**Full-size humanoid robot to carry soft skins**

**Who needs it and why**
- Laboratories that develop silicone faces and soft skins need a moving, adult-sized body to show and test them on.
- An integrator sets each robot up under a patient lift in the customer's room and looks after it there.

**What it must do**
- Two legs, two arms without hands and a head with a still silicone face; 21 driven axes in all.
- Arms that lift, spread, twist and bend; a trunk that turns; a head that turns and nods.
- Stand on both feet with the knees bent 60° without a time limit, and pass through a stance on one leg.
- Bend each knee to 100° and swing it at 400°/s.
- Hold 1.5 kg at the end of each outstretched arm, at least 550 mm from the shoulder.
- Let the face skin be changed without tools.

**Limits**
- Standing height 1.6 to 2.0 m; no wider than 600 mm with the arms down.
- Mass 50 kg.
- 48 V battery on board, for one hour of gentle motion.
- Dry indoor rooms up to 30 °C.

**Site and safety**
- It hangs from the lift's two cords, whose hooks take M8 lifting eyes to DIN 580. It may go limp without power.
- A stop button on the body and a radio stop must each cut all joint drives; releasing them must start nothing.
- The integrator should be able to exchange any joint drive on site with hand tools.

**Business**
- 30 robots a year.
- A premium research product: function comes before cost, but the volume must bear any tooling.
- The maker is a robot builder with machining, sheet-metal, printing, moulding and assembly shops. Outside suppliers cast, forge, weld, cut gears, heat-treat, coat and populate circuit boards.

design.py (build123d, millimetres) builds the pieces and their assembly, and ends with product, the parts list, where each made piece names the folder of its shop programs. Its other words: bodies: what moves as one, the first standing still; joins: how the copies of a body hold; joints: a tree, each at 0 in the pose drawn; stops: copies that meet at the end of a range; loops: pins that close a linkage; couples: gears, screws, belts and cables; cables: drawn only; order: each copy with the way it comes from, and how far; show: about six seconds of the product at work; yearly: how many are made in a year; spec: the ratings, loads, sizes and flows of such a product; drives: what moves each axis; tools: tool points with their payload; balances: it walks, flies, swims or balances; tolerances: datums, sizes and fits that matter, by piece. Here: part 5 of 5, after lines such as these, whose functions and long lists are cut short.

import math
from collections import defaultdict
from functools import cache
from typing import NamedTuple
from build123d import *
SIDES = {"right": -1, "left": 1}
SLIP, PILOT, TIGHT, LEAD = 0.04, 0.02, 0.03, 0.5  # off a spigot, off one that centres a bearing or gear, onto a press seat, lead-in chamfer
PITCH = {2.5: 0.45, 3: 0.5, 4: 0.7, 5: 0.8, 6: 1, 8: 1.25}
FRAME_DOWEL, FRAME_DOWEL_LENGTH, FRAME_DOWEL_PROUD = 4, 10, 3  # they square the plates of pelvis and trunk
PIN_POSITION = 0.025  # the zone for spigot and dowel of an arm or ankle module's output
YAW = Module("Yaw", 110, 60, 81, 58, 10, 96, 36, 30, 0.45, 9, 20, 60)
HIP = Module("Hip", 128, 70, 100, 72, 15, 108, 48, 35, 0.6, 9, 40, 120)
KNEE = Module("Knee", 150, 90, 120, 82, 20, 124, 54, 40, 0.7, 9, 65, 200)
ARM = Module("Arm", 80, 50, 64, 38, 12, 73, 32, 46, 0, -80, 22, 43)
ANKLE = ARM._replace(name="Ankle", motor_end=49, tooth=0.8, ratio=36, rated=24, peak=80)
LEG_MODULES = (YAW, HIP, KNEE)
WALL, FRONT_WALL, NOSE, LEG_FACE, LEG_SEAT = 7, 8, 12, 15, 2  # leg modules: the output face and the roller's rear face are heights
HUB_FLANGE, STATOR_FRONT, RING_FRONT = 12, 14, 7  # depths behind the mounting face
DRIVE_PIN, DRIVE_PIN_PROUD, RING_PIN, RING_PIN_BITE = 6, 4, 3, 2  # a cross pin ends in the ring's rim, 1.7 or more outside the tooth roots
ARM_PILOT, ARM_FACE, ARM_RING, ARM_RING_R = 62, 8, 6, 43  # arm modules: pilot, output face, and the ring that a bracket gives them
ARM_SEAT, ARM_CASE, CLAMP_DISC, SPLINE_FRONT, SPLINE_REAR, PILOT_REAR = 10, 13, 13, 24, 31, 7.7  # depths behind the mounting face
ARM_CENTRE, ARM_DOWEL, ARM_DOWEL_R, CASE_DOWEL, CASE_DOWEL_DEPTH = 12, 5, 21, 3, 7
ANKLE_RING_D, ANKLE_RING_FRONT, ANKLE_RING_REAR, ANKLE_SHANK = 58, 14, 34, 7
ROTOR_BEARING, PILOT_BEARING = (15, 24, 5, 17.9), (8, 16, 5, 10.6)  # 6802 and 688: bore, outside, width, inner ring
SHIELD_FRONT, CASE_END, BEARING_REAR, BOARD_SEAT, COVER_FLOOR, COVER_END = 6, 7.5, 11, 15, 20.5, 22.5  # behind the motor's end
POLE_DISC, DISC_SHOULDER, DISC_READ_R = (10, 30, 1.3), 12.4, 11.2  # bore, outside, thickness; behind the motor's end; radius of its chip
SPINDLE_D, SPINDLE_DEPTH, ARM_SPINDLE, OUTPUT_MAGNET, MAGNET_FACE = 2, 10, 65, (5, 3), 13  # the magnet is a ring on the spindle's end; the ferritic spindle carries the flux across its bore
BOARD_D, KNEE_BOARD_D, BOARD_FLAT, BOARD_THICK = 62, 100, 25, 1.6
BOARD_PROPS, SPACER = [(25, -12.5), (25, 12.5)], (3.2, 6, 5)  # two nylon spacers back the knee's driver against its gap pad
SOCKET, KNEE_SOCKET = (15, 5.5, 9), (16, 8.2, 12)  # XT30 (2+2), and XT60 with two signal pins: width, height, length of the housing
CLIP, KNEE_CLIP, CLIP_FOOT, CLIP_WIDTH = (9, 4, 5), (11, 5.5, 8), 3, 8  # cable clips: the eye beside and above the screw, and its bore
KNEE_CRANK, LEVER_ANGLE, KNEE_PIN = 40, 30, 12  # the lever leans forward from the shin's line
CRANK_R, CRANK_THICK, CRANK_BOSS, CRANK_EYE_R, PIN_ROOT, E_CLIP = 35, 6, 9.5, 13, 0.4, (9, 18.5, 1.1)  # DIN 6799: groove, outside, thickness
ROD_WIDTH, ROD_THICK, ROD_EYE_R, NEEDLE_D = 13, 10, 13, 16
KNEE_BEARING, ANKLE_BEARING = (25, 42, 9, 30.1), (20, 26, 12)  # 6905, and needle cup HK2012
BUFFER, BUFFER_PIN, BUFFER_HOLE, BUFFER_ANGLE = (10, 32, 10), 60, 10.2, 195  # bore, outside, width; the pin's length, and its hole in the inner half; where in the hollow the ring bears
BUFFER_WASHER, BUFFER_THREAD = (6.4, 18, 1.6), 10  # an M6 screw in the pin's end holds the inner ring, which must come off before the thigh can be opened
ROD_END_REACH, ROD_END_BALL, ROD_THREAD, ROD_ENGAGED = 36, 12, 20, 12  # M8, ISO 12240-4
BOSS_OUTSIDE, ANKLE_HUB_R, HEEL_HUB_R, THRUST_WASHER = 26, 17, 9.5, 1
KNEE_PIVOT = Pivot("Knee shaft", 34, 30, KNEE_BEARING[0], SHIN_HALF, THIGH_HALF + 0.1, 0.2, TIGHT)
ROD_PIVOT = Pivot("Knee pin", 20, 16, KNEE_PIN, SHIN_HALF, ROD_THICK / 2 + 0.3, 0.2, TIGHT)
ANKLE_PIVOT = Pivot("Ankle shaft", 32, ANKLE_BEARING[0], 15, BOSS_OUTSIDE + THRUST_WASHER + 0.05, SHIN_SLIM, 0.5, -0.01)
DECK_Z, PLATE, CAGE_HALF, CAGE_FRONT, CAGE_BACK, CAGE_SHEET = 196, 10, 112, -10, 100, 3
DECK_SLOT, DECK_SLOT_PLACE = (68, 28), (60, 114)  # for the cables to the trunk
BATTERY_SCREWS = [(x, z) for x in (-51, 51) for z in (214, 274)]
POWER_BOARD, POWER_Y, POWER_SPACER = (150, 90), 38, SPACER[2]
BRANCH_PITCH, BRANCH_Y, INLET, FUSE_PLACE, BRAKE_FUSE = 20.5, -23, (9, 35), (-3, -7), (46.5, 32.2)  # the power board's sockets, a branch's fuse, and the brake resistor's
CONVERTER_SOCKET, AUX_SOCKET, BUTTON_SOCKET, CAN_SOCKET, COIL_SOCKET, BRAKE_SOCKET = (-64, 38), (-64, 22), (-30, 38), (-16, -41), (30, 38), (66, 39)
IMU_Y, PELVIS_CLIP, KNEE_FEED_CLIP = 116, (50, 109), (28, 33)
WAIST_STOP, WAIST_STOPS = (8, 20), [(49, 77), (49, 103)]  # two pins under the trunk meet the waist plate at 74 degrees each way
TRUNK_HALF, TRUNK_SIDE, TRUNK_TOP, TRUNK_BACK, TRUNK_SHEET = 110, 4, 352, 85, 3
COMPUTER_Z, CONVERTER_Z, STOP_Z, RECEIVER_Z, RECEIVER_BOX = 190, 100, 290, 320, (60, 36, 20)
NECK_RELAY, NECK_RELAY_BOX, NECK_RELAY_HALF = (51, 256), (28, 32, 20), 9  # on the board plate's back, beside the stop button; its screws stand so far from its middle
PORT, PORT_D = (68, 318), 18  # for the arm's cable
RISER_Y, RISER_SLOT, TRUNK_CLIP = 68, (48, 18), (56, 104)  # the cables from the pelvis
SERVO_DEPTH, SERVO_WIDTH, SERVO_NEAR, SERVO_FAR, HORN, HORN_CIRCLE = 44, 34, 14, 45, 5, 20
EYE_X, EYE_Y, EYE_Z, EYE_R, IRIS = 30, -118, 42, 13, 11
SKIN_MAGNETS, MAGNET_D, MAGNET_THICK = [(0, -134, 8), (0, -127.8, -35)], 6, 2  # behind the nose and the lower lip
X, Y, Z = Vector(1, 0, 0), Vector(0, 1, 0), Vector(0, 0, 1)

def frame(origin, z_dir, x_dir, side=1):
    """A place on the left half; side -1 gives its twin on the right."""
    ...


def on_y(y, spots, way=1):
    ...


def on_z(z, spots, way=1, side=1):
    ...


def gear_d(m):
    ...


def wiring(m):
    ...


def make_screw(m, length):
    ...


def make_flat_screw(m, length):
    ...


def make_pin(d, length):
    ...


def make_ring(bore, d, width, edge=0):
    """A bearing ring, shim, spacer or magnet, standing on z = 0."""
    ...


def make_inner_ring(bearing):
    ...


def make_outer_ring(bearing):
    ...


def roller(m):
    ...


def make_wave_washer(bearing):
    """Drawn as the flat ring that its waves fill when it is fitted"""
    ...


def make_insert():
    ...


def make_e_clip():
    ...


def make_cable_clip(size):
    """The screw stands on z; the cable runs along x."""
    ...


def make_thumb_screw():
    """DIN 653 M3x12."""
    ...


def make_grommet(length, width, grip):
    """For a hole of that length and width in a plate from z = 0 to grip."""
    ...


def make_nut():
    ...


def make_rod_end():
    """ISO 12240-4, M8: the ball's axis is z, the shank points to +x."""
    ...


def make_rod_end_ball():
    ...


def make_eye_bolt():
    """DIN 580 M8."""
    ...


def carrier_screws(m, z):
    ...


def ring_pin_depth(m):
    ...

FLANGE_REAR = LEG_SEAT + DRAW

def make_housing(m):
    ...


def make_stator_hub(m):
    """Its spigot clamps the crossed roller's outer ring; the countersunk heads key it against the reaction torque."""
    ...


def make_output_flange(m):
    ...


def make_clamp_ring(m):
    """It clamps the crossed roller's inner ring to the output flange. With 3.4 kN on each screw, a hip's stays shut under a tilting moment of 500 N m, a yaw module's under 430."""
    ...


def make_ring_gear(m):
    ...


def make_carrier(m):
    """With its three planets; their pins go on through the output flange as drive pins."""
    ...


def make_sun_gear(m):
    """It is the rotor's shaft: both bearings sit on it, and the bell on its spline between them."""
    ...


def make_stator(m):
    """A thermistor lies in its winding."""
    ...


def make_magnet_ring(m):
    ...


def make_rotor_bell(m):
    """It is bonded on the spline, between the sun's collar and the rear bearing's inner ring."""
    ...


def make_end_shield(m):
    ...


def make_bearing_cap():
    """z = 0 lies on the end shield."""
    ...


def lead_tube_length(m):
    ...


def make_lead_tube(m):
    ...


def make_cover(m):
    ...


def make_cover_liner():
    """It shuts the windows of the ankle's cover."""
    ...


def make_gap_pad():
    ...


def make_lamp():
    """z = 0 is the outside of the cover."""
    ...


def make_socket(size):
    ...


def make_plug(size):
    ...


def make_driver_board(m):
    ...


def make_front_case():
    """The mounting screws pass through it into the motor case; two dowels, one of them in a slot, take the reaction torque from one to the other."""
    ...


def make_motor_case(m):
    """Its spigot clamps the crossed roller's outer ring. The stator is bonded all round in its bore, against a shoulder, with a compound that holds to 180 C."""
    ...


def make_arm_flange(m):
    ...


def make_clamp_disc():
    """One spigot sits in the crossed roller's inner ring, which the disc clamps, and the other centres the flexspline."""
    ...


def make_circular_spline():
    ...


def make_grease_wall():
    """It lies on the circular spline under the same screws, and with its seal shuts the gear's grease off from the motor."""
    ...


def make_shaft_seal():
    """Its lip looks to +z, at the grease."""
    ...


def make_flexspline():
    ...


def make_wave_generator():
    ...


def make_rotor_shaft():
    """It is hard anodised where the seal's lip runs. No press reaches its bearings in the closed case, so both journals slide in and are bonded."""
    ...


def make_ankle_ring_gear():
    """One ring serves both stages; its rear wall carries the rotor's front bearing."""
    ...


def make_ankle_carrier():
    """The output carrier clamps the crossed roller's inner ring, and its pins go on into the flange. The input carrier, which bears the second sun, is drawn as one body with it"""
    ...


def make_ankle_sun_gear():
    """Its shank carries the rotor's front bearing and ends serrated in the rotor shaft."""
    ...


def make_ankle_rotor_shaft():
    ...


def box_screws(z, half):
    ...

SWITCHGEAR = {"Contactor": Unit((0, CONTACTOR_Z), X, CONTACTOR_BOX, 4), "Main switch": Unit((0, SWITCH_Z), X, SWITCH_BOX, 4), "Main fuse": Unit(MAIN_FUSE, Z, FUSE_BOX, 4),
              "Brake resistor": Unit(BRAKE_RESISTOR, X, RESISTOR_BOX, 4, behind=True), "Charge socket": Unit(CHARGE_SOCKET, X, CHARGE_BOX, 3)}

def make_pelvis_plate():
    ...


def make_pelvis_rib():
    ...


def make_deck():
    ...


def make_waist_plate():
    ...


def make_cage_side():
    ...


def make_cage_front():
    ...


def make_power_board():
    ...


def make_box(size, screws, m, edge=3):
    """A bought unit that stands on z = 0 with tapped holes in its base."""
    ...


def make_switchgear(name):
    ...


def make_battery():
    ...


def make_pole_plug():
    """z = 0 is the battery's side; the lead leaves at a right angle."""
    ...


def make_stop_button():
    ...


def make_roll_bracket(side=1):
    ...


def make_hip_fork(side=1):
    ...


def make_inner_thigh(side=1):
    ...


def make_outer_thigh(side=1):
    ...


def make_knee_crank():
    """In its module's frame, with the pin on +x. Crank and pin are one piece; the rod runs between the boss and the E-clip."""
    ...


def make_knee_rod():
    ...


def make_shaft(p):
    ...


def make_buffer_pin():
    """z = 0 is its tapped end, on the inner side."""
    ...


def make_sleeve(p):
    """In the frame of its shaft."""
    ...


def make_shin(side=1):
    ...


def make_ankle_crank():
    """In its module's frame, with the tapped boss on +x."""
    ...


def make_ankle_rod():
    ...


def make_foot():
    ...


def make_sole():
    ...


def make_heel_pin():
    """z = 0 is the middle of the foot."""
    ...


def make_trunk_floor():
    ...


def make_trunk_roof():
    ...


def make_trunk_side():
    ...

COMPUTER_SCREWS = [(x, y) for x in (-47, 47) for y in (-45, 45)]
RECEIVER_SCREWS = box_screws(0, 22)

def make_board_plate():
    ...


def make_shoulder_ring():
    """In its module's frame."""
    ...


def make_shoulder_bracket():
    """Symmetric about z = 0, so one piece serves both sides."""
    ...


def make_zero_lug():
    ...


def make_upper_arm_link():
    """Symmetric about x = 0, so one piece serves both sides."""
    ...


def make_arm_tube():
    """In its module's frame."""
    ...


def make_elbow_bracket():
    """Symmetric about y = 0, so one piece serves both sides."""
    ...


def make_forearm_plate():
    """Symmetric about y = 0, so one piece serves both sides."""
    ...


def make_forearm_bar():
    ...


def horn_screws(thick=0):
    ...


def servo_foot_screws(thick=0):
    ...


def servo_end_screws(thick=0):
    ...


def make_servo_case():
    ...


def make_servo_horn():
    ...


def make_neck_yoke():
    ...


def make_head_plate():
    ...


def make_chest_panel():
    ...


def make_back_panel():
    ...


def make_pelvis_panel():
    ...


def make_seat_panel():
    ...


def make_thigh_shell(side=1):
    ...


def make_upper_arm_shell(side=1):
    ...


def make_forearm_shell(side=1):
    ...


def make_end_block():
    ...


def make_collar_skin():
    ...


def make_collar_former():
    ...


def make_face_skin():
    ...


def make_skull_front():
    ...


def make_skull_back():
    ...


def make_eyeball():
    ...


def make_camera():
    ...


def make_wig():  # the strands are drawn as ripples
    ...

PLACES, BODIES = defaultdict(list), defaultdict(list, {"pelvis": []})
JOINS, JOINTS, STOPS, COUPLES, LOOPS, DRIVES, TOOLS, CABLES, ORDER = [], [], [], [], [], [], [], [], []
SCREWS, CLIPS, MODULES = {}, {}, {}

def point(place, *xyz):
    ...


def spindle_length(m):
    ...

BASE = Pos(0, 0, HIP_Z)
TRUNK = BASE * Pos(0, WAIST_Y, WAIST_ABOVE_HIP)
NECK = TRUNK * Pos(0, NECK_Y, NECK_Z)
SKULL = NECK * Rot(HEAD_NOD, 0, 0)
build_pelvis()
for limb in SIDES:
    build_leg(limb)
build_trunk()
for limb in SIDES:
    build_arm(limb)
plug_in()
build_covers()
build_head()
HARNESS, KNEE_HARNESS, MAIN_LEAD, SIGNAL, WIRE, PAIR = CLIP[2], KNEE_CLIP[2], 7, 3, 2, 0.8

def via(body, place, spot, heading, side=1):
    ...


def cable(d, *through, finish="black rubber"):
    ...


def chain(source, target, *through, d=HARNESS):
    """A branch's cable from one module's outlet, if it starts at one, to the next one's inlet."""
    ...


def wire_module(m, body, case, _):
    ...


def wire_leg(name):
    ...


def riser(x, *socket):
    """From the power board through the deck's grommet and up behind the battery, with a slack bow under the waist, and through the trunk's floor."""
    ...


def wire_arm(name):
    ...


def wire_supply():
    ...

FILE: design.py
def wire_body():
    p, t, red = "pelvis", "trunk", "red rubber"
    chain(None, "waist", *riser(9, 0, BRANCH_Y), via(t, TRUNK, (62, 60, 60), (1, 0, 0.1)), via(t, TRUNK, (88, 34, 59), (0, -1, 0)))
    cable(HARNESS, *riser(-9, *CONVERTER_SOCKET), via(t, TRUNK, (-9, 70, CONVERTER_Z - 25), (0, 0, 1)))
    cable(HARNESS, *riser(3, *CAN_SOCKET), via(t, TRUNK, (6, 62, 64), (0.1, -0.9, 0.7)), via(t, TRUNK, (20, 36, 110), (0, -0.1, 1)), via(t, TRUNK, (20, 45, COMPUTER_Z - 30), (0, 1, 0)))  # the five CAN pairs, and the contacts and inputs
    cable(SIGNAL, *riser(-3, *BUTTON_SOCKET), via(t, TRUNK, (-50, 50, 90), (-0.4, 0, 1)), via(t, TRUNK, (-76, 66, 230), (0, 0.1, 1)), via(t, TRUNK, (-76, 88, 272), (0.1, 1, 0.6)), via(t, TRUNK, (-26, 98, STOP_Z), (1, 0, 0)))
    cable(SIGNAL, via(t, TRUNK, (-26, 100, STOP_Z + 10), (-1, 0, 0)), via(t, TRUNK, (-44, 87, STOP_Z + 15), (0, -1, 0.4)), via(t, TRUNK, (-RECEIVER_BOX[0] / 2, 74, RECEIVER_Z - 10), (1, 0, 0)))
    cable(SIGNAL, via(p, BASE, (0, IMU_Y, DECK_Z + PLATE + 14), (0, 0, 1)), via(p, BASE, (-34, 134, 258), (0, 0, 1)), via(p, BASE, (20, 132, 298), (0, 0, 1)), via(t, TRUNK, (0, 73, -4), (0, 0, 1)), via(t, TRUNK, (0, 73, 22), (0, 0, 1)), via(t, TRUNK, (-20, 36, 110), (0, -0.1, 1)),
          via(t, TRUNK, (-20, 45, COMPUTER_Z - 30), (0, 1, 0)))
    cable(SIGNAL, via(t, TRUNK, (0, 72, CONVERTER_Z + 25), (0, 0, 1)), via(t, TRUNK, (0, 72, COMPUTER_Z - 56), (0, 0, 1)), finish=red)
    neck_up = lambda x, y: [via(t, TRUNK, (x, y + 10, 320), (0, 0, 1)), via(t, TRUNK, (x, y, TRUNK_TOP + 4), (0, -0.2, 1))]
    cable(SIGNAL, via(t, TRUNK, (20, 60, COMPUTER_Z + 56), (0, 0, 1)), *neck_up(32, 0), via(t, TRUNK, (SERVO_WIDTH / 2, -10, TRUNK_TOP + 24), (-1, 0, 0)))
    (relay_x, relay_z), (wide, high, deep) = NECK_RELAY, NECK_RELAY_BOX
    relay_y = TRUNK_BACK + TRUNK_SHEET + deep / 2
    cable(SIGNAL, via(t, TRUNK, (48, 68, CONVERTER_Z + 18), (1, 0, 0)), via(t, TRUNK, (80, 66, 160), (0, 0, 1)), via(t, TRUNK, (80, 66, 212), (0, 0.1, 1)), via(t, TRUNK, (84, 86, 248), (0, 1, 0.4)),
          via(t, TRUNK, (relay_x + wide / 2, relay_y, relay_z), (-1, 0, 0)), finish=red)
    cable(HARNESS, via(t, TRUNK, (relay_x, relay_y, relay_z + high / 2), (0, 0, 1)), via(t, TRUNK, (26, relay_y, STOP_Z), (-1, 0, 0)))  # the switched 12 V, and the relay's coil pair
    cable(SIGNAL, via(t, TRUNK, (8, 100, STOP_Z - 16), (0, 0, -1)), via(t, TRUNK, (8, 86, 254), (0, -1, 0)), via(t, TRUNK, (14, 50, 272), (0.3, -1, 0.8)), *neck_up(40, -12),
          via(t, TRUNK, (SERVO_WIDTH / 2, -24, TRUNK_TOP + 24), (-1, 0, 0)), finish=red)
    cable(SIGNAL, via(t, TRUNK, (-SERVO_WIDTH / 2, -20, TRUNK_TOP + 24), (-1, 0, 0)), via("neck", NECK, (-32, 8, -80), (0, 0, 1)), via("neck", NECK, (-8, 30, -30), (0.2, 0.1, 1)), via("head", SKULL, (0, SERVO_WIDTH / 2, 20), (0, -1, 0)))
    for s in (-1, 1):
        cable(WIRE, via(t, TRUNK, (-20 + 4 * s, 60, COMPUTER_Z + 56), (0, 0, 1)), via(t, TRUNK, (4 + 4 * s, -10, 262), (0, -1, 0)), *neck_up(-36 + 3 * s, -36), via("neck", NECK, (-26 + 3 * s, -18, -70), (0.1, -0.1, 1)), via("head", SKULL, (10 * s, -36, 0), (0.2 * s, -0.5, 1)),
              via("head", SKULL, (s * EYE_X, EYE_Y + 14, EYE_Z), (0, -1, 0)), via("head", SKULL, (s * EYE_X, EYE_Y + 6, EYE_Z), (0, -1, 0)))


BOARD_UNDERSIDE = DECK_Z - POWER_SPACER - BOARD_THICK
for fitted in MODULES.values():
    wire_module(*fitted)
for limb in SIDES:
    wire_leg(limb)
    wire_arm(limb)
wire_supply()
wire_body()


def copies(piece, shape):
    return [place * shape for place in PLACES[piece]]


if __name__ == "__main__":
    assembly = Compound(children=[
        *copies("Pelvis plate", make_pelvis_plate()),  # Pelvis plate
        *copies("Pelvis rib", make_pelvis_rib()),  # Pelvis rib

        *copies("Screw M5x20", make_screw(5, 20)),  # Screw M5x20
        *copies("Contactor", make_switchgear("Contactor")),  # Contactor
        *copies("Screw M4x18", make_screw(4, 18)),  # Screw M4x18
        *copies("Main fuse", make_switchgear("Main fuse")),  # Main fuse
        *copies("Main switch", make_switchgear("Main switch")),  # Main switch
        *copies("Charge socket", make_switchgear("Charge socket")),  # Charge socket
        *copies("Brake resistor", make_switchgear("Brake resistor")),  # Brake resistor
        *copies("Screw M3x16", make_screw(3, 16)),  # Screw M3x16
        *copies("Cable clip", make_cable_clip(CLIP)),  # Cable clip
        *copies("Knee cable clip", make_cable_clip(KNEE_CLIP)),  # Knee cable clip
        *copies("Screw M3x8", make_screw(3, 8)),  # Screw M3x8
        *copies("Deck", make_deck()),  # Deck
        *copies("Dowel 4x10", make_pin(FRAME_DOWEL, FRAME_DOWEL_LENGTH)),  # Dowel 4x10
        *copies("Deck grommet", make_grommet(*DECK_SLOT, PLATE)),  # Deck grommet
        *copies("Inertial unit", make_box((34, 26, 14), box_screws(0, 12), 3)),  # Inertial unit
        *copies("Screw M3x14", make_screw(3, 14)),  # Screw M3x14
        *copies("Board spacer", make_ring(*SPACER)),  # Board spacer
        *copies("Power board", make_power_board()),  # Power board
        *copies("Screw M4x16", make_screw(4, 16)),  # Screw M4x16
        *copies("Hip housing", make_housing(HIP)),  # Hip housing
        *copies("Crossed roller 70 inner ring", make_inner_ring(roller(HIP))),  # Crossed roller 70 inner ring
        *copies("Crossed roller 70 outer ring", make_outer_ring(roller(HIP))),  # Crossed roller 70 outer ring
        *copies("Hip stator hub", make_stator_hub(HIP)),  # Hip stator hub
        *copies("Rotor bearing inner ring", make_inner_ring(ROTOR_BEARING)),  # Rotor bearing inner ring
        *copies("Rotor bearing outer ring", make_outer_ring(ROTOR_BEARING)),  # Rotor bearing outer ring
        *copies("Rotor wave washer", make_wave_washer(ROTOR_BEARING)),  # Rotor wave washer
        *copies("Hip ring gear", make_ring_gear(HIP)),  # Hip ring gear
        *copies("Dowel 3x5", make_pin(RING_PIN, ring_pin_depth(HIP))),  # Dowel 3x5
        *copies("Hip planet carrier", make_carrier(HIP)),  # Hip planet carrier
        *copies("Countersunk screw M4x10", make_flat_screw(4, 10)),  # Countersunk screw M4x10
        *copies("Hip output flange", make_output_flange(HIP)),  # Hip output flange
        *copies("Hip clamp ring", make_clamp_ring(HIP)),  # Hip clamp ring
        *copies("Countersunk screw M3x10", make_flat_screw(3, 10)),  # Countersunk screw M3x10
        *copies("Hip stator", make_stator(HIP)),  # Hip stator
        *copies("Hip rotor bell", make_rotor_bell(HIP)),  # Hip rotor bell
        *copies("Hip magnet ring", make_magnet_ring(HIP)),  # Hip magnet ring
        *copies("Hip sun gear", make_sun_gear(HIP)),  # Hip sun gear
        *copies("Hip end shield", make_end_shield(HIP)),  # Hip end shield
        *copies("Hip lead tube", make_lead_tube(HIP)),  # Hip lead tube
        *copies("Pole disc", make_ring(*POLE_DISC)),  # Pole disc
        *copies("Encoder spindle 2x55", make_pin(SPINDLE_D - PILOT, spindle_length(YAW))),  # Encoder spindle 2x55
        *copies("Encoder spindle 2x60", make_pin(SPINDLE_D - PILOT, spindle_length(HIP))),  # Encoder spindle 2x60
        *copies("Encoder spindle 2x65", make_pin(SPINDLE_D - PILOT, spindle_length(KNEE))),  # Encoder spindle 2x65
        *copies("Encoder magnet", make_ring(SPINDLE_D, *OUTPUT_MAGNET)),  # Encoder magnet
        *copies("Driver board", make_driver_board(HIP)),  # Driver board
        *copies("Screw M2.5x10", make_screw(2.5, 10)),  # Screw M2.5x10
        *copies("Joint socket", make_socket(SOCKET)),  # Joint socket
        *copies("Hip cover", make_cover(HIP)),  # Hip cover
        *copies("Status lamp", make_lamp()),  # Status lamp
        *copies("Screw M3x18", make_screw(3, 18)),  # Screw M3x18
        *copies("Screw M5x14", make_screw(5, 14)),  # Screw M5x14
        *copies("Right roll bracket", make_roll_bracket(-1)),  # Right roll bracket
        *copies("Screw M5x22", make_screw(5, 22)),  # Screw M5x22
        *copies("Yaw housing", make_housing(YAW)),  # Yaw housing
        *copies("Crossed roller 60 inner ring", make_inner_ring(roller(YAW))),  # Crossed roller 60 inner ring
        *copies("Crossed roller 60 outer ring", make_outer_ring(roller(YAW))),  # Crossed roller 60 outer ring
        *copies("Yaw stator hub", make_stator_hub(YAW)),  # Yaw stator hub
        *copies("Yaw ring gear", make_ring_gear(YAW)),  # Yaw ring gear
        *copies("Yaw planet carrier", make_carrier(YAW)),  # Yaw planet carrier
        *copies("Yaw output flange", make_output_flange(YAW)),  # Yaw output flange
        *copies("Yaw clamp ring", make_clamp_ring(YAW)),  # Yaw clamp ring
        *copies("Yaw stator", make_stator(YAW)),  # Yaw stator
        *copies("Yaw rotor bell", make_rotor_bell(YAW)),  # Yaw rotor bell
        *copies("Yaw magnet ring", make_magnet_ring(YAW)),  # Yaw magnet ring
        *copies("Yaw sun gear", make_sun_gear(YAW)),  # Yaw sun gear
        *copies("Yaw end shield", make_end_shield(YAW)),  # Yaw end shield
        *copies("Yaw lead tube", make_lead_tube(YAW)),  # Yaw lead tube
        *copies("Yaw cover", make_cover(YAW)),  # Yaw cover
        *copies("Right hip fork", make_hip_fork(-1)),  # Right hip fork
        *copies("Screw M5x16", make_screw(5, 16)),  # Screw M5x16
        *copies("Right inner thigh", make_inner_thigh(-1)),  # Right inner thigh
        *copies("Knee bearing inner ring", make_inner_ring(KNEE_BEARING)),  # Knee bearing inner ring
        *copies("Knee bearing outer ring", make_outer_ring(KNEE_BEARING)),  # Knee bearing outer ring
        *copies("Dowel 6x16", make_pin(6, 16)),  # Dowel 6x16
        *copies("Right outer thigh", make_outer_thigh(-1)),  # Right outer thigh
        *copies("Knee housing", make_housing(KNEE)),  # Knee housing
        *copies("Crossed roller 90 inner ring", make_inner_ring(roller(KNEE))),  # Crossed roller 90 inner ring
        *copies("Crossed roller 90 outer ring", make_outer_ring(roller(KNEE))),  # Crossed roller 90 outer ring
        *copies("Knee stator hub", make_stator_hub(KNEE)),  # Knee stator hub
        *copies("Knee ring gear", make_ring_gear(KNEE)),  # Knee ring gear
        *copies("Knee planet carrier", make_carrier(KNEE)),  # Knee planet carrier
        *copies("Knee output flange", make_output_flange(KNEE)),  # Knee output flange
        *copies("Knee clamp ring", make_clamp_ring(KNEE)),  # Knee clamp ring
        *copies("Knee stator", make_stator(KNEE)),  # Knee stator
        *copies("Knee rotor bell", make_rotor_bell(KNEE)),  # Knee rotor bell
        *copies("Knee magnet ring", make_magnet_ring(KNEE)),  # Knee magnet ring
        *copies("Knee sun gear", make_sun_gear(KNEE)),  # Knee sun gear
        *copies("Knee end shield", make_end_shield(KNEE)),  # Knee end shield
        *copies("Knee lead tube", make_lead_tube(KNEE)),  # Knee lead tube
        *copies("Knee cover", make_cover(KNEE)),  # Knee cover
        *copies("Knee socket", make_socket(KNEE_SOCKET)),  # Knee socket
        *copies("Knee driver board", make_driver_board(KNEE)),  # Knee driver board
        *copies("Gap pad", make_gap_pad()),  # Gap pad
        *copies("Knee crank", make_knee_crank()),  # Knee crank
        *copies("Countersunk screw M5x16", make_flat_screw(5, 16)),  # Countersunk screw M5x16
        *copies("Knee rod", make_knee_rod()),  # Knee rod
        *copies("Needle bearing", make_ring(KNEE_PIN + TIGHT, NEEDLE_D, ROD_THICK, 0.3)),  # Needle bearing
        *copies("E-clip", make_e_clip()),  # E-clip
        *copies("Screw M4x25", make_screw(4, 25)),  # Screw M4x25
        *copies("Buffer pin", make_buffer_pin()),  # Buffer pin
        *copies("Buffer washer", make_ring(*BUFFER_WASHER)),  # Buffer washer
        *copies("Screw M6x10", make_screw(6, 10)),  # Screw M6x10
        *copies("Knee buffer", make_ring(BUFFER[0] + SLIP, *BUFFER[1:], LEAD)),  # Knee buffer
        *copies("Right shin", make_shin(-1)),  # Right shin
        *copies("Arm front case", make_front_case()),  # Arm front case
        *copies("Crossed roller 50 inner ring", make_inner_ring(roller(ARM))),  # Crossed roller 50 inner ring
        *copies("Crossed roller 50 outer ring", make_outer_ring(roller(ARM))),  # Crossed roller 50 outer ring
        *copies("Arm output flange", make_arm_flange(ARM)),  # Arm output flange
        *copies("Ankle output flange", make_arm_flange(ANKLE)),  # Ankle output flange
        *copies("Screw M4x20", make_screw(4, 20)),  # Screw M4x20
        *copies("Dowel 5x10", make_pin(ARM_DOWEL, 10)),  # Dowel 5x10
        *copies("Pilot bearing inner ring", make_inner_ring(PILOT_BEARING)),  # Pilot bearing inner ring
        *copies("Pilot bearing outer ring", make_outer_ring(PILOT_BEARING)),  # Pilot bearing outer ring
        *copies("Pilot wave washer", make_wave_washer(PILOT_BEARING)),  # Pilot wave washer
        *copies("Clamp disc", make_clamp_disc()),  # Clamp disc
        *copies("Ankle planet carrier", make_ankle_carrier()),  # Ankle planet carrier
        *copies("Arm motor case", make_motor_case(ARM)),  # Arm motor case
        *copies("Ankle motor case", make_motor_case(ANKLE)),  # Ankle motor case
        *copies("Dowel 3x12", make_pin(CASE_DOWEL, 12)),  # Dowel 3x12
        *copies("Ankle ring gear", make_ankle_ring_gear()),  # Ankle ring gear
        *copies("Dowel 3x13", make_pin(RING_PIN, ring_pin_depth(ANKLE))),  # Dowel 3x13
        *copies("Arm rotor shaft", make_rotor_shaft()),  # Arm rotor shaft
        *copies("Ankle sun gear", make_ankle_sun_gear()),  # Ankle sun gear
        *copies("Ankle rotor shaft", make_ankle_rotor_shaft()),  # Ankle rotor shaft
        *copies("Arm magnet ring", make_magnet_ring(ARM)),  # Arm magnet ring
        *copies("Arm stator", make_stator(ARM)),  # Arm stator
        *copies("Arm end shield", make_end_shield(ARM)),  # Arm end shield
        *copies("Arm lead tube", make_lead_tube(ARM)),  # Arm lead tube
        *copies("Bearing cap", make_bearing_cap()),  # Bearing cap
        *copies("Countersunk screw M3x6", make_flat_screw(3, 6)),  # Countersunk screw M3x6
        *copies("Rotor spacer", make_ring(ROTOR_BEARING[0], 17.5, DISC_SHOULDER - BEARING_REAR)),  # Rotor spacer
        *copies("Ankle cover", make_cover(ANKLE)),  # Ankle cover
        *copies("Ankle cover liner", make_cover_liner()),  # Ankle cover liner
        *copies("Screw M3x65", make_screw(3, 65)),  # Screw M3x65
        *copies("Countersunk screw M3x25", make_flat_screw(3, 25)),  # Countersunk screw M3x25
        *copies("Ankle crank", make_ankle_crank()),  # Ankle crank
        *copies("Countersunk screw M4x14", make_flat_screw(4, 14)),  # Countersunk screw M4x14
        *copies("Ankle needle bearing", make_ring(ANKLE_BEARING[0] + TIGHT, *ANKLE_BEARING[1:], 0.3)),  # Ankle needle bearing
        *copies("Thrust washer", make_ring(ANKLE_PIVOT.outer + 0.1, ANKLE_PIVOT.head, THRUST_WASHER)),  # Thrust washer
        *copies("Foot", make_foot()),  # Foot
        *copies("Sole", make_sole()),  # Sole
        *copies("Heel pin", make_heel_pin()),  # Heel pin
        *copies("Ankle shaft", make_shaft(ANKLE_PIVOT)),  # Ankle shaft
        *copies("Ankle shaft sleeve", make_sleeve(ANKLE_PIVOT)),  # Ankle shaft sleeve
        *copies("Countersunk screw M6x16", make_flat_screw(6, 16)),  # Countersunk screw M6x16
        *copies("Ankle rod", make_ankle_rod()),  # Ankle rod
        *copies("Jam nut M8", make_nut()),  # Jam nut M8
        *copies("Rod end", make_rod_end()),  # Rod end
        *copies("Rod end ball", make_rod_end_ball()),  # Rod end ball
        *copies("Screw M8x20", make_screw(8, 20)),  # Screw M8x20
        *copies("Knee shaft", make_shaft(KNEE_PIVOT)),  # Knee shaft
        *copies("Knee shaft sleeve", make_sleeve(KNEE_PIVOT)),  # Knee shaft sleeve
        *copies("Knee pin", make_shaft(ROD_PIVOT)),  # Knee pin
        *copies("Knee pin sleeve", make_sleeve(ROD_PIVOT)),  # Knee pin sleeve
        *copies("Left roll bracket", make_roll_bracket(1)),  # Left roll bracket
        *copies("Left hip fork", make_hip_fork(1)),  # Left hip fork
        *copies("Left inner thigh", make_inner_thigh(1)),  # Left inner thigh
        *copies("Left outer thigh", make_outer_thigh(1)),  # Left outer thigh
        *copies("Left shin", make_shin(1)),  # Left shin
        *copies("Trunk floor", make_trunk_floor()),  # Trunk floor
        *copies("Dowel 8x20", make_pin(*WAIST_STOP)),  # Dowel 8x20
        *copies("Waist grommet", make_grommet(*RISER_SLOT, NOSE)),  # Waist grommet
        *copies("Waist plate", make_waist_plate()),  # Waist plate
        *copies("Cage side", make_cage_side()),  # Cage side
        *copies("Screw M4x10", make_screw(4, 10)),  # Screw M4x10
        *copies("Board plate", make_board_plate()),  # Board plate
        *copies("Computer", make_box((117, 112, 40), COMPUTER_SCREWS, 4, 8)),  # Computer
        *copies("Converter", make_box((96, 50, 26), box_screws(0, 40), 4)),  # Converter
        *copies("Stop receiver", make_box(RECEIVER_BOX, RECEIVER_SCREWS, 4)),  # Stop receiver
        *copies("Stop button", make_stop_button()),  # Stop button
        *copies("Neck relay", make_box(NECK_RELAY_BOX, box_screws(0, NECK_RELAY_HALF), 3)),  # Neck relay
        *copies("Screw M3x6", make_screw(3, 6)),  # Screw M3x6
        *copies("Trunk roof", make_trunk_roof()),  # Trunk roof
        *copies("Neck servo case", make_servo_case()),  # Neck servo case
        *copies("Neck servo horn", make_servo_horn()),  # Neck servo horn
        *copies("Screw M2.5x14", make_screw(2.5, 14)),  # Screw M2.5x14
        *copies("Neck yoke", make_neck_yoke()),  # Neck yoke
        *copies("Eye bolt", make_eye_bolt()),  # Eye bolt
        *copies("Collar former", make_collar_former()),  # Collar former
        *copies("Insert M4", make_insert()),  # Insert M4
        *copies("Screw M4x12", make_screw(4, 12)),  # Screw M4x12
        *copies("Trunk side", make_trunk_side()),  # Trunk side
        *copies("Port grommet", make_grommet(PORT_D, PORT_D, TRUNK_SIDE)),  # Port grommet
        *copies("Shoulder ring", make_shoulder_ring()),  # Shoulder ring
        *copies("Flexspline", make_flexspline()),  # Flexspline
        *copies("Circular spline", make_circular_spline()),  # Circular spline
        *copies("Wave generator", make_wave_generator()),  # Wave generator
        *copies("Grease wall", make_grease_wall()),  # Grease wall
        *copies("Shaft seal", make_shaft_seal()),  # Shaft seal
        *copies("Countersunk screw M3x16", make_flat_screw(3, 16)),  # Countersunk screw M3x16
        *copies("Arm cover", make_cover(ARM)),  # Arm cover
        *copies("Shoulder bracket", make_shoulder_bracket()),  # Shoulder bracket
        *copies("Upper arm link", make_upper_arm_link()),  # Upper arm link
        *copies("Zero lug", make_zero_lug()),  # Zero lug
        *copies("Countersunk screw M4x16", make_flat_screw(4, 16)),  # Countersunk screw M4x16
        *copies("Arm tube", make_arm_tube()),  # Arm tube
        *copies("Screw M4x14", make_screw(4, 14)),  # Screw M4x14
        *copies("Elbow bracket", make_elbow_bracket()),  # Elbow bracket
        *copies("Right upper arm shell", make_upper_arm_shell(-1)),  # Right upper arm shell
        *copies("Screw M3x10", make_screw(3, 10)),  # Screw M3x10
        *copies("Forearm plate", make_forearm_plate()),  # Forearm plate
        *copies("Forearm bar", make_forearm_bar()),  # Forearm bar
        *copies("Right forearm shell", make_forearm_shell(-1)),  # Right forearm shell
        *copies("Screw M4x35", make_screw(4, 35)),  # Screw M4x35
        *copies("End block", make_end_block()),  # End block
        *copies("Left upper arm shell", make_upper_arm_shell(1)),  # Left upper arm shell
        *copies("Left forearm shell", make_forearm_shell(1)),  # Left forearm shell
        *copies("Joint plug", make_plug(SOCKET)),  # Joint plug
        *copies("End plug", make_plug(SOCKET)),  # End plug
        *copies("Knee plug", make_plug(KNEE_SOCKET)),  # Knee plug
        *copies("Thumb screw", make_thumb_screw()),  # Thumb screw
        *copies("Battery", make_battery()),  # Battery
        *copies("Plus plug", make_pole_plug()),  # Plus plug
        *copies("Minus plug", make_pole_plug()),  # Minus plug
        *copies("Cage front", make_cage_front()),  # Cage front
        *copies("Right thigh shell", make_thigh_shell(-1)),  # Right thigh shell
        *copies("Screw M4x45", make_screw(4, 45)),  # Screw M4x45
        *copies("Left thigh shell", make_thigh_shell(1)),  # Left thigh shell
        *copies("Chest panel", make_chest_panel()),  # Chest panel
        *copies("Screw M4x8", make_screw(4, 8)),  # Screw M4x8
        *copies("Back panel", make_back_panel()),  # Back panel
        *copies("Pelvis panel", make_pelvis_panel()),  # Pelvis panel
        *copies("Seat panel", make_seat_panel()),  # Seat panel
        *copies("Collar skin", make_collar_skin()),  # Collar skin
        *copies("Head plate", make_head_plate()),  # Head plate
        *copies("Screw M2.5x12", make_screw(2.5, 12)),  # Screw M2.5x12
        *copies("Skull front", make_skull_front()),  # Skull front
        *copies("Eyeball", make_eyeball()),  # Eyeball
        *copies("Eye camera", make_camera()),  # Eye camera
        *copies("Anchor magnet", make_pin(MAGNET_D, MAGNET_THICK)),  # Anchor magnet
        *copies("Screw M3x12", make_screw(3, 12)),  # Screw M3x12
        *copies("Skull back", make_skull_back()),  # Skull back
        *copies("Face skin", make_face_skin()),  # Face skin
        *copies("Wig", make_wig()),  # Wig
    ])

# ================================================================ the product
AL, AL_HARD, AL_SHEET, STEEL = "aluminium 6061-T6", "aluminium 7075-T6", "aluminium 5052-H32", "case-hardening steel 16MnCr5"
SILVER, BLACK, GREY, FLESH = "aluminium", "#1c1c1f anodised aluminium", "#62607a anodised aluminium", "#f3bfb0 paint"


def made(material, finish, *names, **words):
    return {name: {"folder": name.lower().replace(" ", "_"), "material": material, "finish": finish, **words} for name in names}


def bought(what, finish, material, **grams):
    return {name.replace("_", " "): {"bought": what, "finish": finish, "material": material, "grams": g} for name, g in grams.items()}


def tapped(places, m, depth):
    return [{"male": False, "d": m, "pitch": PITCH[m], "from": point(p, 0, 0, 0), "to": point(p, 0, 0, -depth)} for p in places]


def held_close(*features):
    """Pin holes and the spigots or bores that go with them, each as its diameter and a point on its axis."""
    return {"features": [{"at": [round(v, 3) for v in at], "d": d, "position": PIN_POSITION} for d, *at in features]}


def both_hands(*names):
    return [f"{hand} {name}" for name in names for hand in ("Left", "Right")]


def of_leg_modules(*names):
    return [f"{m.name} {name}" for m in LEG_MODULES for name in names]


PIECES = {
    **made(AL, BLACK, "Yaw housing", "Hip housing", "Yaw end shield", "Hip end shield", *of_leg_modules("cover"), "Arm front case", "Arm motor case", "Ankle motor case", "Arm end shield", "Arm cover", "Deck",
           "Waist plate", "Trunk floor", "Trunk roof", "Trunk side", "Neck yoke", "Head plate"),
    **made(AL, SILVER, "Knee housing", "Knee end shield", "Ankle cover", *of_leg_modules("stator hub"), "Shoulder ring", "Arm tube", "Forearm plate", "Forearm bar", "Foot", "Pelvis rib", "Grease wall"),
    **made(AL_HARD, GREY, "Upper arm link"),
    **made(AL_HARD, SILVER, *of_leg_modules("output flange", "clamp ring", "rotor bell"), "Arm output flange", "Ankle output flange", "Clamp disc", "Arm rotor shaft", "Ankle rotor shaft",
           *both_hands("roll bracket", "hip fork", "inner thigh", "outer thigh", "shin"), "Knee shaft", "Knee shaft sleeve", "Knee pin sleeve", "Ankle crank", "Ankle rod"),
    **made(AL_HARD, BLACK, "Knee rod", "Pelvis plate", "Shoulder bracket", "Elbow bracket"),
    **made(AL_SHEET, BLACK, "Cage side", "Cage front", "Board plate", "Zero lug"),
    **made(AL_SHEET, SILVER, "Bearing cap"),
    **made("alloy steel 42CrMo4", "steel", "Heel pin", "Knee crank"),
    **made(STEEL, "steel", "Knee pin", "Ankle shaft", "Ankle shaft sleeve"),
    **made("PC", "black plastic", "Ankle cover liner"),
    **made("rubber NR", "black rubber", "Sole"),
    **made("FR4", "green plastic", "Driver board", "Knee driver board", "Power board"),
    **made("PA12", FLESH, "Chest panel", "Back panel", "Pelvis panel", "Seat panel", *both_hands("thigh shell", "upper arm shell", "forearm shell")),
    **made("PA12", "#26262a plastic", "End block"),
    **made("PA12", "#dcdcb4 plastic", "Collar former"),
    **made("PA12", "white plastic", "Skull front", "Skull back"),
    **made("resin", "white plastic", "Eyeball"),
    **made("silicone", "#f3bfb0 rubber", "Face skin", "Collar skin"),
    **{name: {"bought": f"{'ISO10642' if flat else 'ISO4762'} M{m}x{length}"} for name, (m, length, flat) in SCREWS.items()},
    **{f"{name} bearing {part} ring": {"bought": f"BEARING {number}"} for name, number in (("Rotor", 6802), ("Pilot", 688)) for part in ("inner", "outer")},
    **{f"Dowel {size}": {"bought": f"ISO2338 {size}"} for size in ("3x5", "3x12", "3x13", "4x10", "5x10", "6x16", "8x20")},
    "Jam nut M8": {"bought": "ISO4035 M8"}, "Insert M4": {"bought": "INSERT M4x6"}, "E-clip": {"bought": f"DIN6799 {E_CLIP[0]}"}, "Anchor magnet": {"bought": f"MAGNET {MAGNET_D}x{MAGNET_THICK}"},
    **bought("ball bearing 6905-2RS, 25 x 42 x 9", "steel", "bearing steel 100Cr6", Knee_bearing_inner_ring=14, Knee_bearing_outer_ring=28),
    **bought("full-complement drawn cup needle bearing HN1210, 12 x 16 x 10", "steel", "bearing steel 100Cr6", Needle_bearing=5),
    **bought("drawn cup needle bearing HK2012, 20 x 26 x 12", "steel", "bearing steel 100Cr6", Ankle_needle_bearing=14),
    **bought("thrust washer 20 x 32 x 1, PTFE on bronze", "bronze", "phosphor bronze", Thrust_washer=4),
    **bought("wave washer for a 24 bearing seat, 1.5 free, 30 N at 0.8", "blackened steel", "spring steel", Rotor_wave_washer=0.3),
    **bought("wave washer for a 16 bearing seat, 1.5 free, 20 N at 0.8", "blackened steel", "spring steel", Pilot_wave_washer=0.1),
    **bought("radial shaft seal G 13 x 19 x 3, NBR", "black rubber", "rubber NBR", Shaft_seal=0.8),
    **bought("precision spacer ring 15 x 17.5 x 1.4", "stainless steel", "stainless steel 304", Rotor_spacer=0.7),
    **bought("knurled thumb screw DIN 653 M3x12", "stainless steel", "stainless steel 303", Thumb_screw=2.8),
    **bought("hardened dowel pin ISO 8735 10 x 60, with an M6 thread in one end", "steel", "bearing steel 100Cr6", Buffer_pin=35),
    **bought("large washer ISO 7093-1 M6, 18 x 1.6", "zinc steel", "steel C45", Buffer_washer=2.8),
    **bought("polyurethane buffer ring 32 x 10 x 10, 90 Shore A", "black rubber", "TPU", Knee_buffer=9),
    **bought("rod end M8 female, ISO 12240-4", "steel", "steel C45", Rod_end=36, Rod_end_ball=10),
    **bought("lifting eye bolt DIN 580 M8", "zinc steel", "steel C45", Eye_bolt=55),
    **bought("nylon spacer 3.2 x 6 x 5", "white plastic", "PA6", Board_spacer=0.2),
    **bought("nylon cable clip (P-clip, cord grip) for 5 mm cable, M3", "black plastic", "PA6", Cable_clip=0.6),
    **bought("nylon cable clip (P-clip, cord grip) for 8 mm cable, M3", "black plastic", "PA6", Knee_cable_clip=0.9),
    **bought("oval rubber grommet for a 68 x 28 slot in 10 plate", "black rubber", "rubber EPDM", Deck_grommet=5),
    **bought("rubber grommet for an 18 hole in 4 plate", "black rubber", "rubber EPDM", Port_grommet=1),
    **bought("oval rubber grommet for a 48 x 18 slot in 12 plate", "black rubber", "rubber EPDM", Waist_grommet=4),
    **bought("nonius pole disc 30 x 10 x 1.3 for iC-MU, 32 and 31 pole pairs on a steel back", "black plastic", "stainless steel 430", Pole_disc=4),
    **bought("ring magnet 5 x 2 x 3, N42SH, magnetised across its diameter", "nickel", "neodymium", Encoder_magnet=0.37),
    **bought("keyed socket XT30 (2+2), 30 A peak, with leads", "#e0b020 plastic", "PA6", Joint_socket=2),
    **bought("keyed plug XT30 (2+2), 30 A peak, with moulded strain relief", "black plastic", "PA6", Joint_plug=3),
    **bought("keyed end plug XT30 (2+2) with a 120 ohm resistor", "black plastic", "PA6", End_plug=2),
    **bought("keyed socket XT60 with two signal pins, 60 A, with leads", "#e0b020 plastic", "PA6", Knee_socket=5),
    **bought("keyed plug XT60 with two signal pins, 60 A, with moulded strain relief", "black plastic", "PA6", Knee_plug=6),
    **bought("shrouded right-angle battery plug, 120 A, keyed for plus", "#c0281e plastic", "PA6", Plus_plug=20),
    **bought("shrouded right-angle battery plug, 120 A, keyed for minus", "black plastic", "PA6", Minus_plug=20),
    **bought("thermal gap pad 74 x 30 x 2, 5 W/m K, self-adhesive, squeezed to 1.6", "#9aa0b4 rubber", "silicone", Gap_pad=11),
    **bought("green LED 3 mm with leads", "#20c070 plastic", "PC", Status_lamp=0.2),
    **bought("frameless inner-rotor motor 64 x 12, 48 V, 2.4 N m peak, with thermistor", "copper", "electrical steel M270-35A", Arm_stator=190),
    **bought("frameless inner-rotor motor 64 x 12, 48 V, 2.4 N m peak, with thermistor", "steel", "neodymium", Arm_magnet_ring=60),
    **bought("strain wave reducer set, size 17, short cup, 80:1, with D bore", "steel", "alloy steel 42CrMo4", Circular_spline=65, Flexspline=30, Wave_generator=50),
    **bought(f"two-stage planetary reducer set {ANKLE_RING_D}, {ANKLE.ratio}:1, module {ANKLE.tooth}", "steel", STEEL, Ankle_ring_gear=157, Ankle_planet_carrier=190, Ankle_sun_gear=8),
    **bought("bus servo 12 V, 10.6 N m stall, with encoder", "black plastic", "aluminium 6061-T6", Neck_servo_case=155, Neck_servo_horn=10),
    **bought("lithium battery pack 13S3P 48 V 15 Ah in a hard case, 120 A peak, with fuse, protection board and thermistor", "#2f7fe0 plastic", "PC-ABS V0", Battery=3100),
    **bought("DC contactor 48 V coil, 100 A, with a mirror contact", "black plastic", "PBT-GF30 V0", Contactor=190),
    **bought("three-way fuse holder with fuses 60 A, 7.5 A and 7.5 A, 58 V", "#d8341e plastic", "PBT-GF30 V0", Main_fuse=55),
    **bought("two-pole battery isolator switch 100 A 58 V, panel mount", "#c0281e plastic", "PBT-GF30 V0", Main_switch=90),
    **bought("keyed, touch-proof charge socket, 63 V 12 A, panel mount", "black plastic", "PA6", Charge_socket=12),
    **bought("braking resistor 1 ohm 100 W in an aluminium profile, pulse-rated 3.5 kW for 1 s, with a thermal switch that opens at 80 C", "aluminium", AL, Brake_resistor=170),
    **bought("inertial measuring unit, 9 axes, USB 5 V", "#d8341e plastic", "aluminium 6061-T6", Inertial_unit=25),
    **bought("embedded computer 12 V 45 W with fan, five CAN ports, digital inputs and two relay outputs, one held by its hardware watchdog", "dark grey paint", "aluminium 6061-T6", Computer=600),
    **bought("DC-DC converter 48 V to 12 V 15 A", "aluminium", "aluminium 6061-T6", Converter=230),
    **bought("emergency stop mushroom button 40 mm in its box, 3 NC, 48 V 10 A", "#c0281e plastic", "PC V0", Stop_button=78),
    **bought("radio emergency stop receiver 18 to 60 V with its hand-held transmitter; two safety contacts, which also open when the link is lost", "#e0b020 plastic", "PC V0", Stop_receiver=70),
    **bought("relay with a 48 V coil and a 12 V 16 A contact, in a case with leads", "black plastic", "PBT-GF30 V0", Neck_relay=25),
    **bought("USB eye camera 11 mm, 5 V", "#1a1210 plastic", "PC", Eye_camera=3),
    **bought("short wig of synthetic fibre on a cloth cap", "#101012 fabric", "fabric", Wig=110),
}
for size, motor, gears in ((YAW, (230, 110, 7), (63, 170, 24)), (HIP, (420, 170, 14), (112, 300, 28)), (KNEE, (720, 260, 23), (178, 500, 33))):
    what = f"frameless outer-rotor motor {size.stator_d} x {size.stack}, 48 V, {motor[2]} N m peak, with thermistor"
    PIECES |= bought(what, "copper", "electrical steel M270-35A", **{f"{size.name} stator": motor[0]}) | bought(what, "steel", "neodymium", **{f"{size.name} magnet ring": motor[1]})
    what = f"planetary reducer set {gear_d(size)}, {size.ratio}:1, module {size.tooth}, sun on a hollow shaft with spline DIN 5480 W17x0.8"
    PIECES |= bought(what, "steel", STEEL, **{f"{size.name} {part}": g for part, g in zip(("ring gear", "planet carrier", "sun gear"), gears)})
    PIECES[f"{size.name} planet carrier"]["threads"] = tapped(carrier_screws(size, FLANGE_REAR), 4, FLANGE_REAR + RING_FRONT - 1)
for size, rollers in ((ARM, 88), (YAW, 98), (HIP, 115), (KNEE, 141)):
    what = f"sealed full-complement crossed roller bearing CRBS{size.bore}8VUU"
    PIECES |= bought(what, "steel", "bearing steel 100Cr6", **{f"Crossed roller {size.bore} {part} ring": rollers / 2 for part in ("inner", "outer")})
    what = f"glass-fibre tube {wiring(size).tube} x {wiring(size).bore}, {lead_tube_length(size)} long"
    PIECES |= bought(what, "#d8d0a0 plastic", "FR4", **{f"{size.name} lead tube": round(lead_tube_length(size) / 45, 1)})
    what = f"ground rod {SPINDLE_D} h9, ferritic, {spindle_length(size)} long"
    PIECES |= bought(what, "stainless steel", "stainless steel 430", **{f"Encoder spindle 2x{spindle_length(size)}": round(spindle_length(size) / 40, 1)})
for name, spots, size in (*((name, unit.holes(), unit.thread) for name, unit in SWITCHGEAR.items()), ("Inertial unit", box_screws(0, 12), 3),
                          ("Computer", COMPUTER_SCREWS, 4), ("Converter", box_screws(0, 40), 4), ("Stop button", box_screws(0, 19), 4), ("Stop receiver", RECEIVER_SCREWS, 4),
                          ("Neck relay", box_screws(0, NECK_RELAY_HALF), 3)):
    PIECES[name]["threads"] = tapped(on_z(0, spots, -1), size, 2 * size)
PIECES["Battery"]["threads"] = tapped(on_y(CAGE_FRONT, BATTERY_SCREWS, -1), 4, 8)
PIECES["Buffer pin"]["threads"] = tapped(on_z(0, [(0, 0)], -1), 6, BUFFER_THREAD)
PIECES["Ankle planet carrier"]["threads"] = tapped(carrier_screws(ANKLE, -ARM_SEAT), 4, 8.5)
PIECES["Thumb screw"]["threads"] = [{"male": True, "d": 3, "pitch": PITCH[3], "from": [0, 0, 0], "to": [0, 0, -12]}]
PIECES["Neck servo case"]["threads"] = tapped(servo_foot_screws() + servo_end_screws(), 2.5, 6)
PIECES["Neck servo horn"]["threads"] = tapped(horn_screws(), 2.5, HORN)
PIECES["Rod end"]["threads"] = tapped([frame((ROD_END_REACH, 0, 0), X, Z)], 8, 16)
PIECES["Eye bolt"]["threads"] = [{"male": True, "d": 8, "pitch": PITCH[8], "from": [0, 0, 0], "to": [0, 0, -13]}]

TOLERANCES = {
    **{f"{m.name} output flange": held_close((ARM_CENTRE - SLIP, 0, 0, ARM_FACE + 1), (ARM_DOWEL, ARM_DOWEL_R, 0, ARM_FACE - 1)) for m in (ARM, ANKLE)},
    "Arm tube": held_close((ARM_CENTRE, 0, 0, ARM_FACE + 1), (ARM_DOWEL, ARM_DOWEL_R, 0, ARM_FACE + 1)),
}

product = {
    "name": "Full-size biped with a silicone head",
    "yearly": 30,
    "pieces": PIECES,
    "bodies": BODIES,
    "joins": JOINS,
    "joints": JOINTS,
    "stops": STOPS,
    "loops": LOOPS,
    "couples": COUPLES,
    "drives": DRIVES,
    "tools": TOOLS,
    "balances": True,
    "tolerances": TOLERANCES,
    "cables": CABLES,
    "order": ORDER,
    "show": [
        {"move": {"right shoulder roll": 14, "left shoulder roll": 12, "neck yaw": 20}, "seconds": 0.6},
        {"move": {"right hip pitch": 40, "right knee": 25, "right ankle": -25, "right hip roll": 6, "right hip yaw": 8, "left shoulder pitch": 35, "left elbow": -45, "right shoulder pitch": -15,
                  "waist": -8, "neck yaw": 0}, "seconds": 1.1},
        {"move": {"right hip pitch": 0, "right knee": 0, "right ankle": 0, "right hip roll": 0, "right hip yaw": 0, "left shoulder pitch": 0, "right shoulder pitch": 10, "right elbow": 30, "waist": 0}, "seconds": 0.8},
        {"move": {"left hip pitch": 45, "left knee": 45, "left ankle": -12, "left hip roll": 8, "left hip yaw": 10, "left shoulder pitch": -15, "left arm yaw": 20, "right shoulder pitch": 45, "right elbow": 70,
                  "waist": 12, "neck yaw": -20}, "seconds": 1.1},
        {"move": {"left hip pitch": 0, "left knee": 0, "left ankle": 0, "left hip roll": 0, "left hip yaw": 0, "left shoulder pitch": 0, "left arm yaw": 0, "right shoulder pitch": 80, "right shoulder roll": 25,
                  "right elbow": 90, "right arm yaw": 30, "waist": 0, "neck yaw": -30, "neck pitch": -10}, "seconds": 1},
        {"move": {"right arm yaw": -15, "neck pitch": 0}, "seconds": 0.5},
        {"move": {"right shoulder pitch": 0, "right shoulder roll": 14, "right elbow": 0, "right arm yaw": 0, "left elbow": 0, "neck yaw": 0}, "seconds": 1},
        {"move": {"right shoulder roll": 0, "left shoulder roll": 0}, "seconds": 0.4},
    ],
    "spec": {"grams": 50000, "volts": 48},
}
